**Background**

A supplier of robot grippers needs a bellows vacuum suction cup to add to a series that shares one plug-in fitting. Its customers lift packs, trays and mouldings, some from the freezer and some still hot. Cups wear out, so they are sold as spares. The supplier has them made under contract.

**Goals**

- Lift 2.6 kg straight up at -0.6 bar, with a safety factor of 2.
- Resist a straight pull of 95 N at -0.6 bar on dry, smooth, flat work.
- Take up height differences of at least 8 mm.
- Seal on work slanted by up to 10° and on convex work down to 100 mm radius.
- Hold the work steady once gripped, with the air path open.
- Let go and return to shape when vented.

**Constraints**

- Volume: 50,000 a year.
- Fitting: G1/4, with a 4.4 mm air passage. It needs a neck 18 mm across with an 8 mm bore 13 mm long. Its collar catches below the bore, in a space 14.5 mm wide. It reaches 13.8 mm into the cup.
- Size: at most 40 mm from the fitting's seat to the free lip, and 70 mm across in any state, because cups sit side by side.
- Mass: at most 20 g.
- Work at -20 to 150 °C, dry and free of oil.
- Changed by hand on the line, without tools or glue.
- Cost matters a great deal: this is a cheap wear part.
- The maker is a general rubber and plastics moulder with injection, transfer and compression presses, a mixing mill, ovens and a toolroom. It buys in compounds, turned parts, springs and inserts.

# The design

**What the lift and the pull ask for**

1. *The payload sets the throat.* Twice the weight of 2.6 kg is 2 × 2.6 × 9.81 = 51 N. At 0.06 N/mm² that needs 850 mm², a circle of 32.9 mm. I count only the area inside the throat, the narrow opening above the lip, and leave the flexing lip as reserve. The throat is 33 mm: 855 mm² × 0.06 = 51.3 N.

2. *The pull-off force sets the lip.* 95 N needs at least 95 / 0.06 = 1,583 mm², a circle of 45 mm. A lip of that size would have nothing left for peeling and stretching. I make the lip 56 mm outside, with a flat land 0.6 mm wide. The land's inner edge is at 54.8 mm, which gives a ceiling of 2,359 mm² × 0.06 = 142 N. The rubber will buckle or peel before that, so its shape has to protect the 95 N.

**How many folds fit in 40 mm**

3. *One and a half folds.* A shoulder slopes out from the neck to an outer fold, a thin wall returns to a waist, and the lip flares out again. A lip alone is only about 6 mm deep inside, short of the 8 mm of travel. Another full fold at the same pitch (7.8 mm from waist to crest) adds 15.6 mm and brings the height to about 50 mm. Squeezed into the 6 mm to spare, its two walls of 1.4 mm would add only about 3 mm of travel, for a second deep undercut in the tool.

4. *The height adds up simply.* The bore takes 13 mm, the recess below it 10 mm and the stroke 11 mm, 34 mm in all. The fitting ends 13.8 mm down, 9.2 mm above the face where the work stops.

**A roof that stays open and a wall that folds**

5. *The shoulder is a wedge.* A pull tries to close a thin shoulder like an umbrella, which buckles the fold into lobes and loosens the lip. The shoulder is therefore about 7.7 mm deep beside the support ring and thins to 1.6 mm at a radius of about 19 mm. Full thickness out to the fold would fill the space that the wall folds into.

6. *The returning wall is the spring.* It is 1.4 mm thick and lies at 39°. The fold is 59 mm across, rounded at 2.5 mm outside and 0.8 mm inside, so that bending isn't gathered in a sharp crease. The same rubber closes under vacuum and opens when vented, so no separate spring is needed.

**A lip that bends but stays round**

7. *The lip thins outward,* from 1.1 mm at its root to 0.8 mm at the land. On a cylinder of 100 mm radius, the work drops 100 − √(100² − 28²) = 4.0 mm across the lip's half width. The lip is about 6 mm deep, so it can follow. On a 10° slant one side must close 56 × sin 10° = 9.7 mm more than the other, which the 11 mm stroke covers.

8. *The waist carries a stiff ring.* It reaches inward from 44.4 mm outside to the 33 mm throat, and holds the lip round under vacuum. A solid wedge would be stiffer, but I estimate that it takes the cup to 21 g, over the limit. The ring is slim instead, 1.4 mm at its rounded rim. At the rim its underside is 6.5 mm above the free lip plane, to keep it off the work when the lip lies flat.

**Stopping the work without shutting off the air**

9. *A support ring under the roof.* Without a stop, the work could be drawn against the roof and close the air path. The ring's face is 19.5 mm across and passes through the throat with 6.75 mm to spare all round. A stop outside the throat's circle would land on the folded wall instead of on the work.

10. *Its face is 11 mm above the free lip.* The height differences need 8 mm of this, and one side of the lip needs 9.7 mm on the steepest slant. I estimate that the folding walls are still apart when the work reaches the ring.

11. *Two slots keep the air moving.* Each is 5 × 4 = 20 mm², against 15.2 mm² for the fitting's passage. With no load hung, I estimate up to 73 N on the ring. Over its 67 mm² of flat face that is 1.1 N/mm², enough to squeeze it by about a millimetre, and the slots stay open. Six ribs 0.3 mm high vent the fold when rising vacuum lays the roof on the wall.

**One rubber for freezer and oven**

12. *Silicone, 60 Shore A, pigmented blue.* It serves from about -40 to 180 °C. Polyurethane and nitrile wear better, but neither lasts on work at 150 °C. Silicone bears oil poorly, which the dry work allows. A softer grade would seal more easily but gives up pull-off force.

13. *One moulding, no insert.* The neck has 5 mm of rubber round the bore. It stretches over the fitting, and the collar catches under the ledge. A bonded metal insert would add a part and a bonding step to a cheap spare, for a joint that the fitting already makes. A 0.3 mm lead-in starts the spigot.

**Making it**

- *Process:* compression moulding in a steel tool. 50,000 a year pays for the steel; I judge it too few for the dearer tooling of liquid injection.
- *Top plate:* forms neck and shoulder, and parts at the crest of the fold. The line it leaves is 0.05 mm high and away from the seal.
- *Middle plate:* split in two, because the waist is an undercut between fold and lip.
- *Bottom plate:* carries a mushroom-shaped core for the whole inside, so no parting line crosses the sealing face.
- *Stripping:* the core is about 56.4 mm across inside the fold and must pass the 33 mm throat, a stretch of 71%. This asks for a tear-resistant grade with 400% elongation or more, a rounded throat and air blown in. The support ring has 5° of draft outside.
- *Shrinkage:* the tool is cut 2.5% oversize. Tolerances are to ISO 3302-1 class M3.

**From blank to gripper**

1. Mill the silicone with curing agent and pigment, and weigh a blank 5 to 10% over the piece.
2. Close the middle plate round the core, lay in the blank and press at about 170 °C.
3. Lift the top plate, part the middle plate and blow the cup off the core.
4. Tear off the flash, post-cure for four hours at 200 °C and wash.
5. Inspect lip, waist and fold for tears and bubbles.
6. On the gripper, wet the spigot, push the neck on until the collar catches, and tug. A worn cup is worked off over the collar by hand. There are no cables, and the only hose goes to the fitting.

**Check against the brief**

| Target | Verdict |
|---|---|
| 2.6 kg, factor 2 | Suction met by calculation: 51.3 N against 51.0 N at nominal size, with the lip's area in reserve if the throat comes out small; the neck's hold on the fitting to be tested |
| 95 N pull-off | To be tested, at the lip and at the neck's hold on the fitting: the lip is estimated to let go at 95 N, with no margin |
| 8 mm of height difference | Met: 11 mm |
| 10° slant, 100 mm radius | Geometry allows both; sealing to be tested |
| Steady hold, open air path | Ring and slots provided; to be tested under load |
| Release and return | To be tested, hot and cold |
| Fitting | Met: 18 mm neck, 8 × 13 mm bore, 14.5 mm recess |
| 40 mm high | Met: 34 mm |
| 70 mm across | Met: 59.1 mm free; about 61 mm with the lip laid out flat |
| 20 g | Met: 15 g nominal; the section works out nearer 17 g (15 cm³ × 1.15 g/cm³) |
| -20 to 150 °C | Within the material's range; grip at both ends to be tested |
| Changed by hand | No glue needed; the effort to push a cup on and work it off by hand is to be tested, as the same neck must hold 95 N |
| 50,000 a year, low cost | Not shown: cycle time, number of cavities and cost per cup have to be worked out before the tool is ordered |

The pull-off force is the weak spot. At 55 Shore A, within the usual ±5 of a 60 grade, I estimate 91 N, which is a miss. Before the tool is cut, the waist's ring or the lip has to be made stiffer, or 60 set as the lowest hardness allowed. The first mouldings then have to be pulled on a gauge. The wide bellows also hold about 32 cm³ of air, which must be drawn out at every grip. That is the price of the wide lip and the long stroke. The throat is strained hard at every stripping, so it is the first place to look for tears.

design.py (build123d, millimetres) builds the pieces and their assembly, and ends with product, the parts list, where each made piece names the folder of its shop programs. Its other words: bodies: what moves as one, the first standing still; springs: their two ends; order: each copy with the way it comes from, and how far; show: about six seconds of the product at work; stands: false if it is held, hung or bolted down; mounted: what a wall, door or bench holds; part_of: the larger machine; limbs: a latch, tab or flap that bends as part of its piece; yearly: how many are made in a year; spec: the ratings, loads, sizes and flows of such a product; tools: tool points with their payload.

FILE: design.py
"""Bellows vacuum suction cup, 1.5 folds: one moulding of silicone, 60 Shore A.

The cup is drawn free, lip down, with its axis along z. It is sold bare: the gripper's plug-in fitting snaps into its neck.
Vacuum spreads the lip and folds the returning wall up under the shoulder until the work lies on the support ring.
The walls are still apart at the end of that stroke; rising vacuum then lays the roof flat on the returning wall.
Vented, the walls' own spring opens them again.
"""

from math import asin, degrees, radians, sin

from build123d import *


# Neck: the seat of the series' G1/4 plug-in fitting, 8 x 13 with a ledge for its collar
HEIGHT = 34
NECK_D = 18
NECK_BLEND = 3
BORE_D = 8
LEAD_IN = 0.3
BORE_LENGTH = 13
RECESS_D = 14.5

# Shoulder and fold
SHOULDER_ANGLE = 20
FOLD_D = 59
FOLD_Z = 14.4
FOLD_R = 2.5
SEAM_R = 0.5  # fine parting line round the crest of the fold
SEAM_HEIGHT = 0.05
SHOULDER_WALL = 1.6  # the shoulder's outer part
FOLD_INSIDE_R = 0.8

# Hub: the shoulder thickens to a wedge toward the neck, so that a pull doesn't close it like an umbrella
HUB_Z = 15.5  # the wedge's underside at the support ring
HUB_ANGLE = 23
HUB_BLEND = 4

RETURN_ANGLE = 39
WAIST_R = 1.5
LIP_D = 56
LIP_EDGE = 0.5
LIP_ANGLE = 43
WALL = 1.4  # returning wall
LIP_LAND = 0.6  # flat sealing land
LIP_TAPER = 2.5  # degrees by which the lip thins toward its edge

THROAT_D = 33
THROAT_Z = 7.2  # high enough to stay off the work when the lip lies flat
THROAT_R = 0.7
THROAT_ANGLE = 6  # of each flank
THROAT_BLEND = 3

# Supports under the roof
STROKE = 11
SUPPORT_D = 19.5  # at the ring's face
SUPPORT_DRAFT = 5
SLOT_WIDTH = 5  # air passes here while the work lies on the ring
SLOT_DEPTH = 4
RIB_COUNT = 6  # low radial ribs vent the fold when vacuum draws the roof onto the wall
RIB_CIRCLE_D = 46  # through their middles
RIB_LENGTH = 8
RIB_R = 0.8
RIB_HEIGHT = 0.3
CORNER_R = 0.5

LEDGE_Z = HEIGHT - BORE_LENGTH

# Ratings
TILT = 15  # of the lip against the neck, to any side
VACUUM_BAR = 0.6
PULL_OFF_N = 95  # on dry, smooth work
PAYLOAD_KG = 2.6  # straight lift: half of the rated suction force of 51.3 N
PASSAGE_D = 4.4  # the fitting's air passage
GRAMS = 15


def way(angle):
    """The direction that rises outward at this angle, in the half section (radius, height)."""
    return Vector(1, 0).rotate(Axis.Z, angle)


def corner(first, second):
    """Where two flanks of the half section meet; each is a point and an angle."""
    (p, a), (q, b) = first, second
    return Vector(p) + way(a) * ((Vector(q) - Vector(p)).cross(way(b)).Z / way(a).cross(way(b)).Z)


def upright(diameter):
    return (diameter / 2, 0), 90


def level(height):
    return (0, height), 0


def fold_flank(radius, angle, side):
    """The cone that leaves the fold's round on its upper (1) or lower (-1) side."""
    return Vector(FOLD_D / 2 - FOLD_R, FOLD_Z) + way(angle + 90 * side) * radius, angle


def throat_flank(side):
    """The cone that leaves the throat's round on its upper (1) or lower (-1) side."""
    return Vector(THROAT_D / 2 + THROAT_R, THROAT_Z) + way(side * (THROAT_ANGLE + 90)) * THROAT_R, side * THROAT_ANGLE


SHOULDER = fold_flank(FOLD_R, -SHOULDER_ANGLE, 1)
ROOF = fold_flank(FOLD_R - SHOULDER_WALL, -SHOULDER_ANGLE, 1)
RETURN_OUTSIDE = fold_flank(FOLD_R, RETURN_ANGLE, -1)
RETURN_INSIDE = fold_flank(FOLD_R - WALL, RETURN_ANGLE, -1)
SUPPORT_SIDE = (SUPPORT_D / 2, STROKE), 90 - SUPPORT_DRAFT
HUB = corner(SUPPORT_SIDE, level(HUB_Z)), HUB_ANGLE
LIP_TOP = (LIP_D / 2, LIP_EDGE), -LIP_ANGLE
LIP_UNDERSIDE = (LIP_D / 2 - LIP_LAND, 0), LIP_TAPER - LIP_ANGLE


def make_cup():
    # The half section, as corners with their radii: up the outside, then down the inside
    corners = [
        ((LIP_D / 2, 0), 0),  # rim
        ((LIP_D / 2, LIP_EDGE), 0),
        (corner(LIP_TOP, RETURN_OUTSIDE), WAIST_R),  # waist
        (corner(RETURN_OUTSIDE, SHOULDER), FOLD_R),  # fold
        (corner(SHOULDER, upright(NECK_D)), NECK_BLEND),  # neck
        ((NECK_D / 2, HEIGHT), 0),
        ((BORE_D / 2 + LEAD_IN, HEIGHT), 0),  # bore
        ((BORE_D / 2, HEIGHT - LEAD_IN), 0),
        ((BORE_D / 2, LEDGE_Z), CORNER_R),  # ledge
        ((RECESS_D / 2, LEDGE_Z), CORNER_R),
        ((RECESS_D / 2, STROKE), CORNER_R),  # support ring
        ((SUPPORT_D / 2, STROKE), CORNER_R),
        (corner(SUPPORT_SIDE, HUB), CORNER_R),  # hub
        (corner(HUB, ROOF), HUB_BLEND),  # roof
        (corner(ROOF, RETURN_INSIDE), FOLD_INSIDE_R),
        (corner(RETURN_INSIDE, throat_flank(1)), THROAT_BLEND),  # throat
        (corner(throat_flank(1), throat_flank(-1)), THROAT_R),
        (corner(throat_flank(-1), LIP_UNDERSIDE), THROAT_BLEND),
        ((LIP_D / 2 - LIP_LAND, 0), 0),  # sealing land
    ]
    rib_centre = corner(upright(RIB_CIRCLE_D), ROOF) + way(90 - SHOULDER_ANGLE) * (RIB_R - RIB_HEIGHT)

    # One vent rib: a rod with round ends that lies along the roof, sunk into it
    with BuildPart() as rib:
        with BuildSketch():
            SlotOverall(RIB_LENGTH, 2 * RIB_R)
            split(bisect_by=Plane.XZ)
        revolve(axis=Axis.X)

    with BuildPart() as cup:
        # Neck, shoulder, support ring, bellows and lip
        with BuildSketch(Plane.XZ) as section:
            Polygon(*(point for point, _ in corners), align=None)
            for point, radius in corners:
                if radius:
                    fillet(section.vertices().sort_by_distance(point)[0], radius)
        revolve(axis=Axis.Z)

        # Air slots across the support ring
        with BuildSketch(Plane.XZ):
            with Locations((0, STROKE)):
                RectangleRounded(SLOT_WIDTH, 2 * SLOT_DEPTH, CORNER_R)
        extrude(amount=SUPPORT_D / 2 + 2 * CORNER_R, both=True, mode=Mode.SUBTRACT)

        # Vent ribs under the roof
        with PolarLocations(0, RIB_COUNT):
            with Locations(Location((rib_centre.X, 0, rib_centre.Y), (0, SHOULDER_ANGLE, 0))):
                add(rib.part)

        # Parting line
        with Locations((0, 0, FOLD_Z)):
            Torus(FOLD_D / 2 + SEAM_HEIGHT - SEAM_R, SEAM_R)
    return cup.part


if __name__ == "__main__":
    assembly = Compound(children=[
        Location((0, 0, 0)) * make_cup(),  # Cup-1
    ])

FOLD_FOOT_Z = RETURN_OUTSIDE[0].Y  # where the fold's round runs into the returning wall
STROKE_ARM = 1200
STROKE_SWING = degrees(asin(STROKE / STROKE_ARM))
SLANT = 10
SLANT_SWING = STROKE_SWING * LIP_D / 2 * sin(radians(SLANT)) / STROKE

product = {
    "name": "Bellows vacuum suction cup, 1.5 folds",
    "yearly": 50000,
    "part_of": "vacuum gripper",
    "stands": False,  # in use it hangs by its neck on the gripper's fitting
    "mounted": ["Cup-1"],
    "pieces": {"Cup": {"folder": "cup", "material": "silicone", "finish": "#0884f4 rubber"}},
    "bodies": {"cup": ["Cup-1"]},
    "limbs": [
        {"name": "Cup-shoulder", "of": "Cup-1", "box": [[-FOLD_D, -FOLD_D, FOLD_FOOT_Z], [FOLD_D, FOLD_D, HEIGHT + 1]],
         "at": [STROKE_ARM, 0, FOLD_FOOT_Z], "axis": [0, -1, 0], "range": [0, STROKE_SWING]},
        {"name": "Cup-lip", "of": "Cup-1", "box": [[-FOLD_D, -FOLD_D, -1], [FOLD_D, FOLD_D, LIP_EDGE]],
         "at": [0, 0, LIP_EDGE], "axis": [0, -1, 0], "range": [-TILT, TILT]},
    ],
    "springs": [{"copy": "Cup-1", "from": ["Cup-shoulder", [0, 0, FOLD_FOOT_Z]], "to": ["Cup-lip", [0, 0, LIP_EDGE]]}],
    "tools": [{"on": "Cup-1", "at": [0, 0, 0], "payload_kg": PAYLOAD_KG}],
    "order": [{"put": ["Cup-1"]}],
    "show": [
        {"move": {"Cup-lip": SLANT, "Cup-shoulder": SLANT_SWING}, "seconds": 1},  # pressed onto slanted work, one side closes
        {"move": {"Cup-lip": -SLANT}, "seconds": 1.1},
        {"move": {"Cup-lip": 0, "Cup-shoulder": 0}, "seconds": 0.7},
        {"move": {"Cup-shoulder": STROKE_SWING}, "seconds": 1.4},  # vacuum closes the bellows by the whole stroke
        {"move": {"Cup-shoulder": STROKE_SWING}, "seconds": 0.8},  # the work is held on the ring
        {"move": {"Cup-shoulder": 0}, "seconds": 1},  # vented, it springs open
    ],
    "spec": {
        "size": [FOLD_D, FOLD_D, HEIGHT],
        "grams": GRAMS,
        "loads": [{"on": "Cup-1", "newtons": PULL_OFF_N, "way": [0, 0, -1]}],
        "flows": [{"of": "air", "bar": -VACUUM_BAR, "in": [0, 0, 1], "out": [0, 0, HEIGHT - 1], "bore": PASSAGE_D}],
    },
}
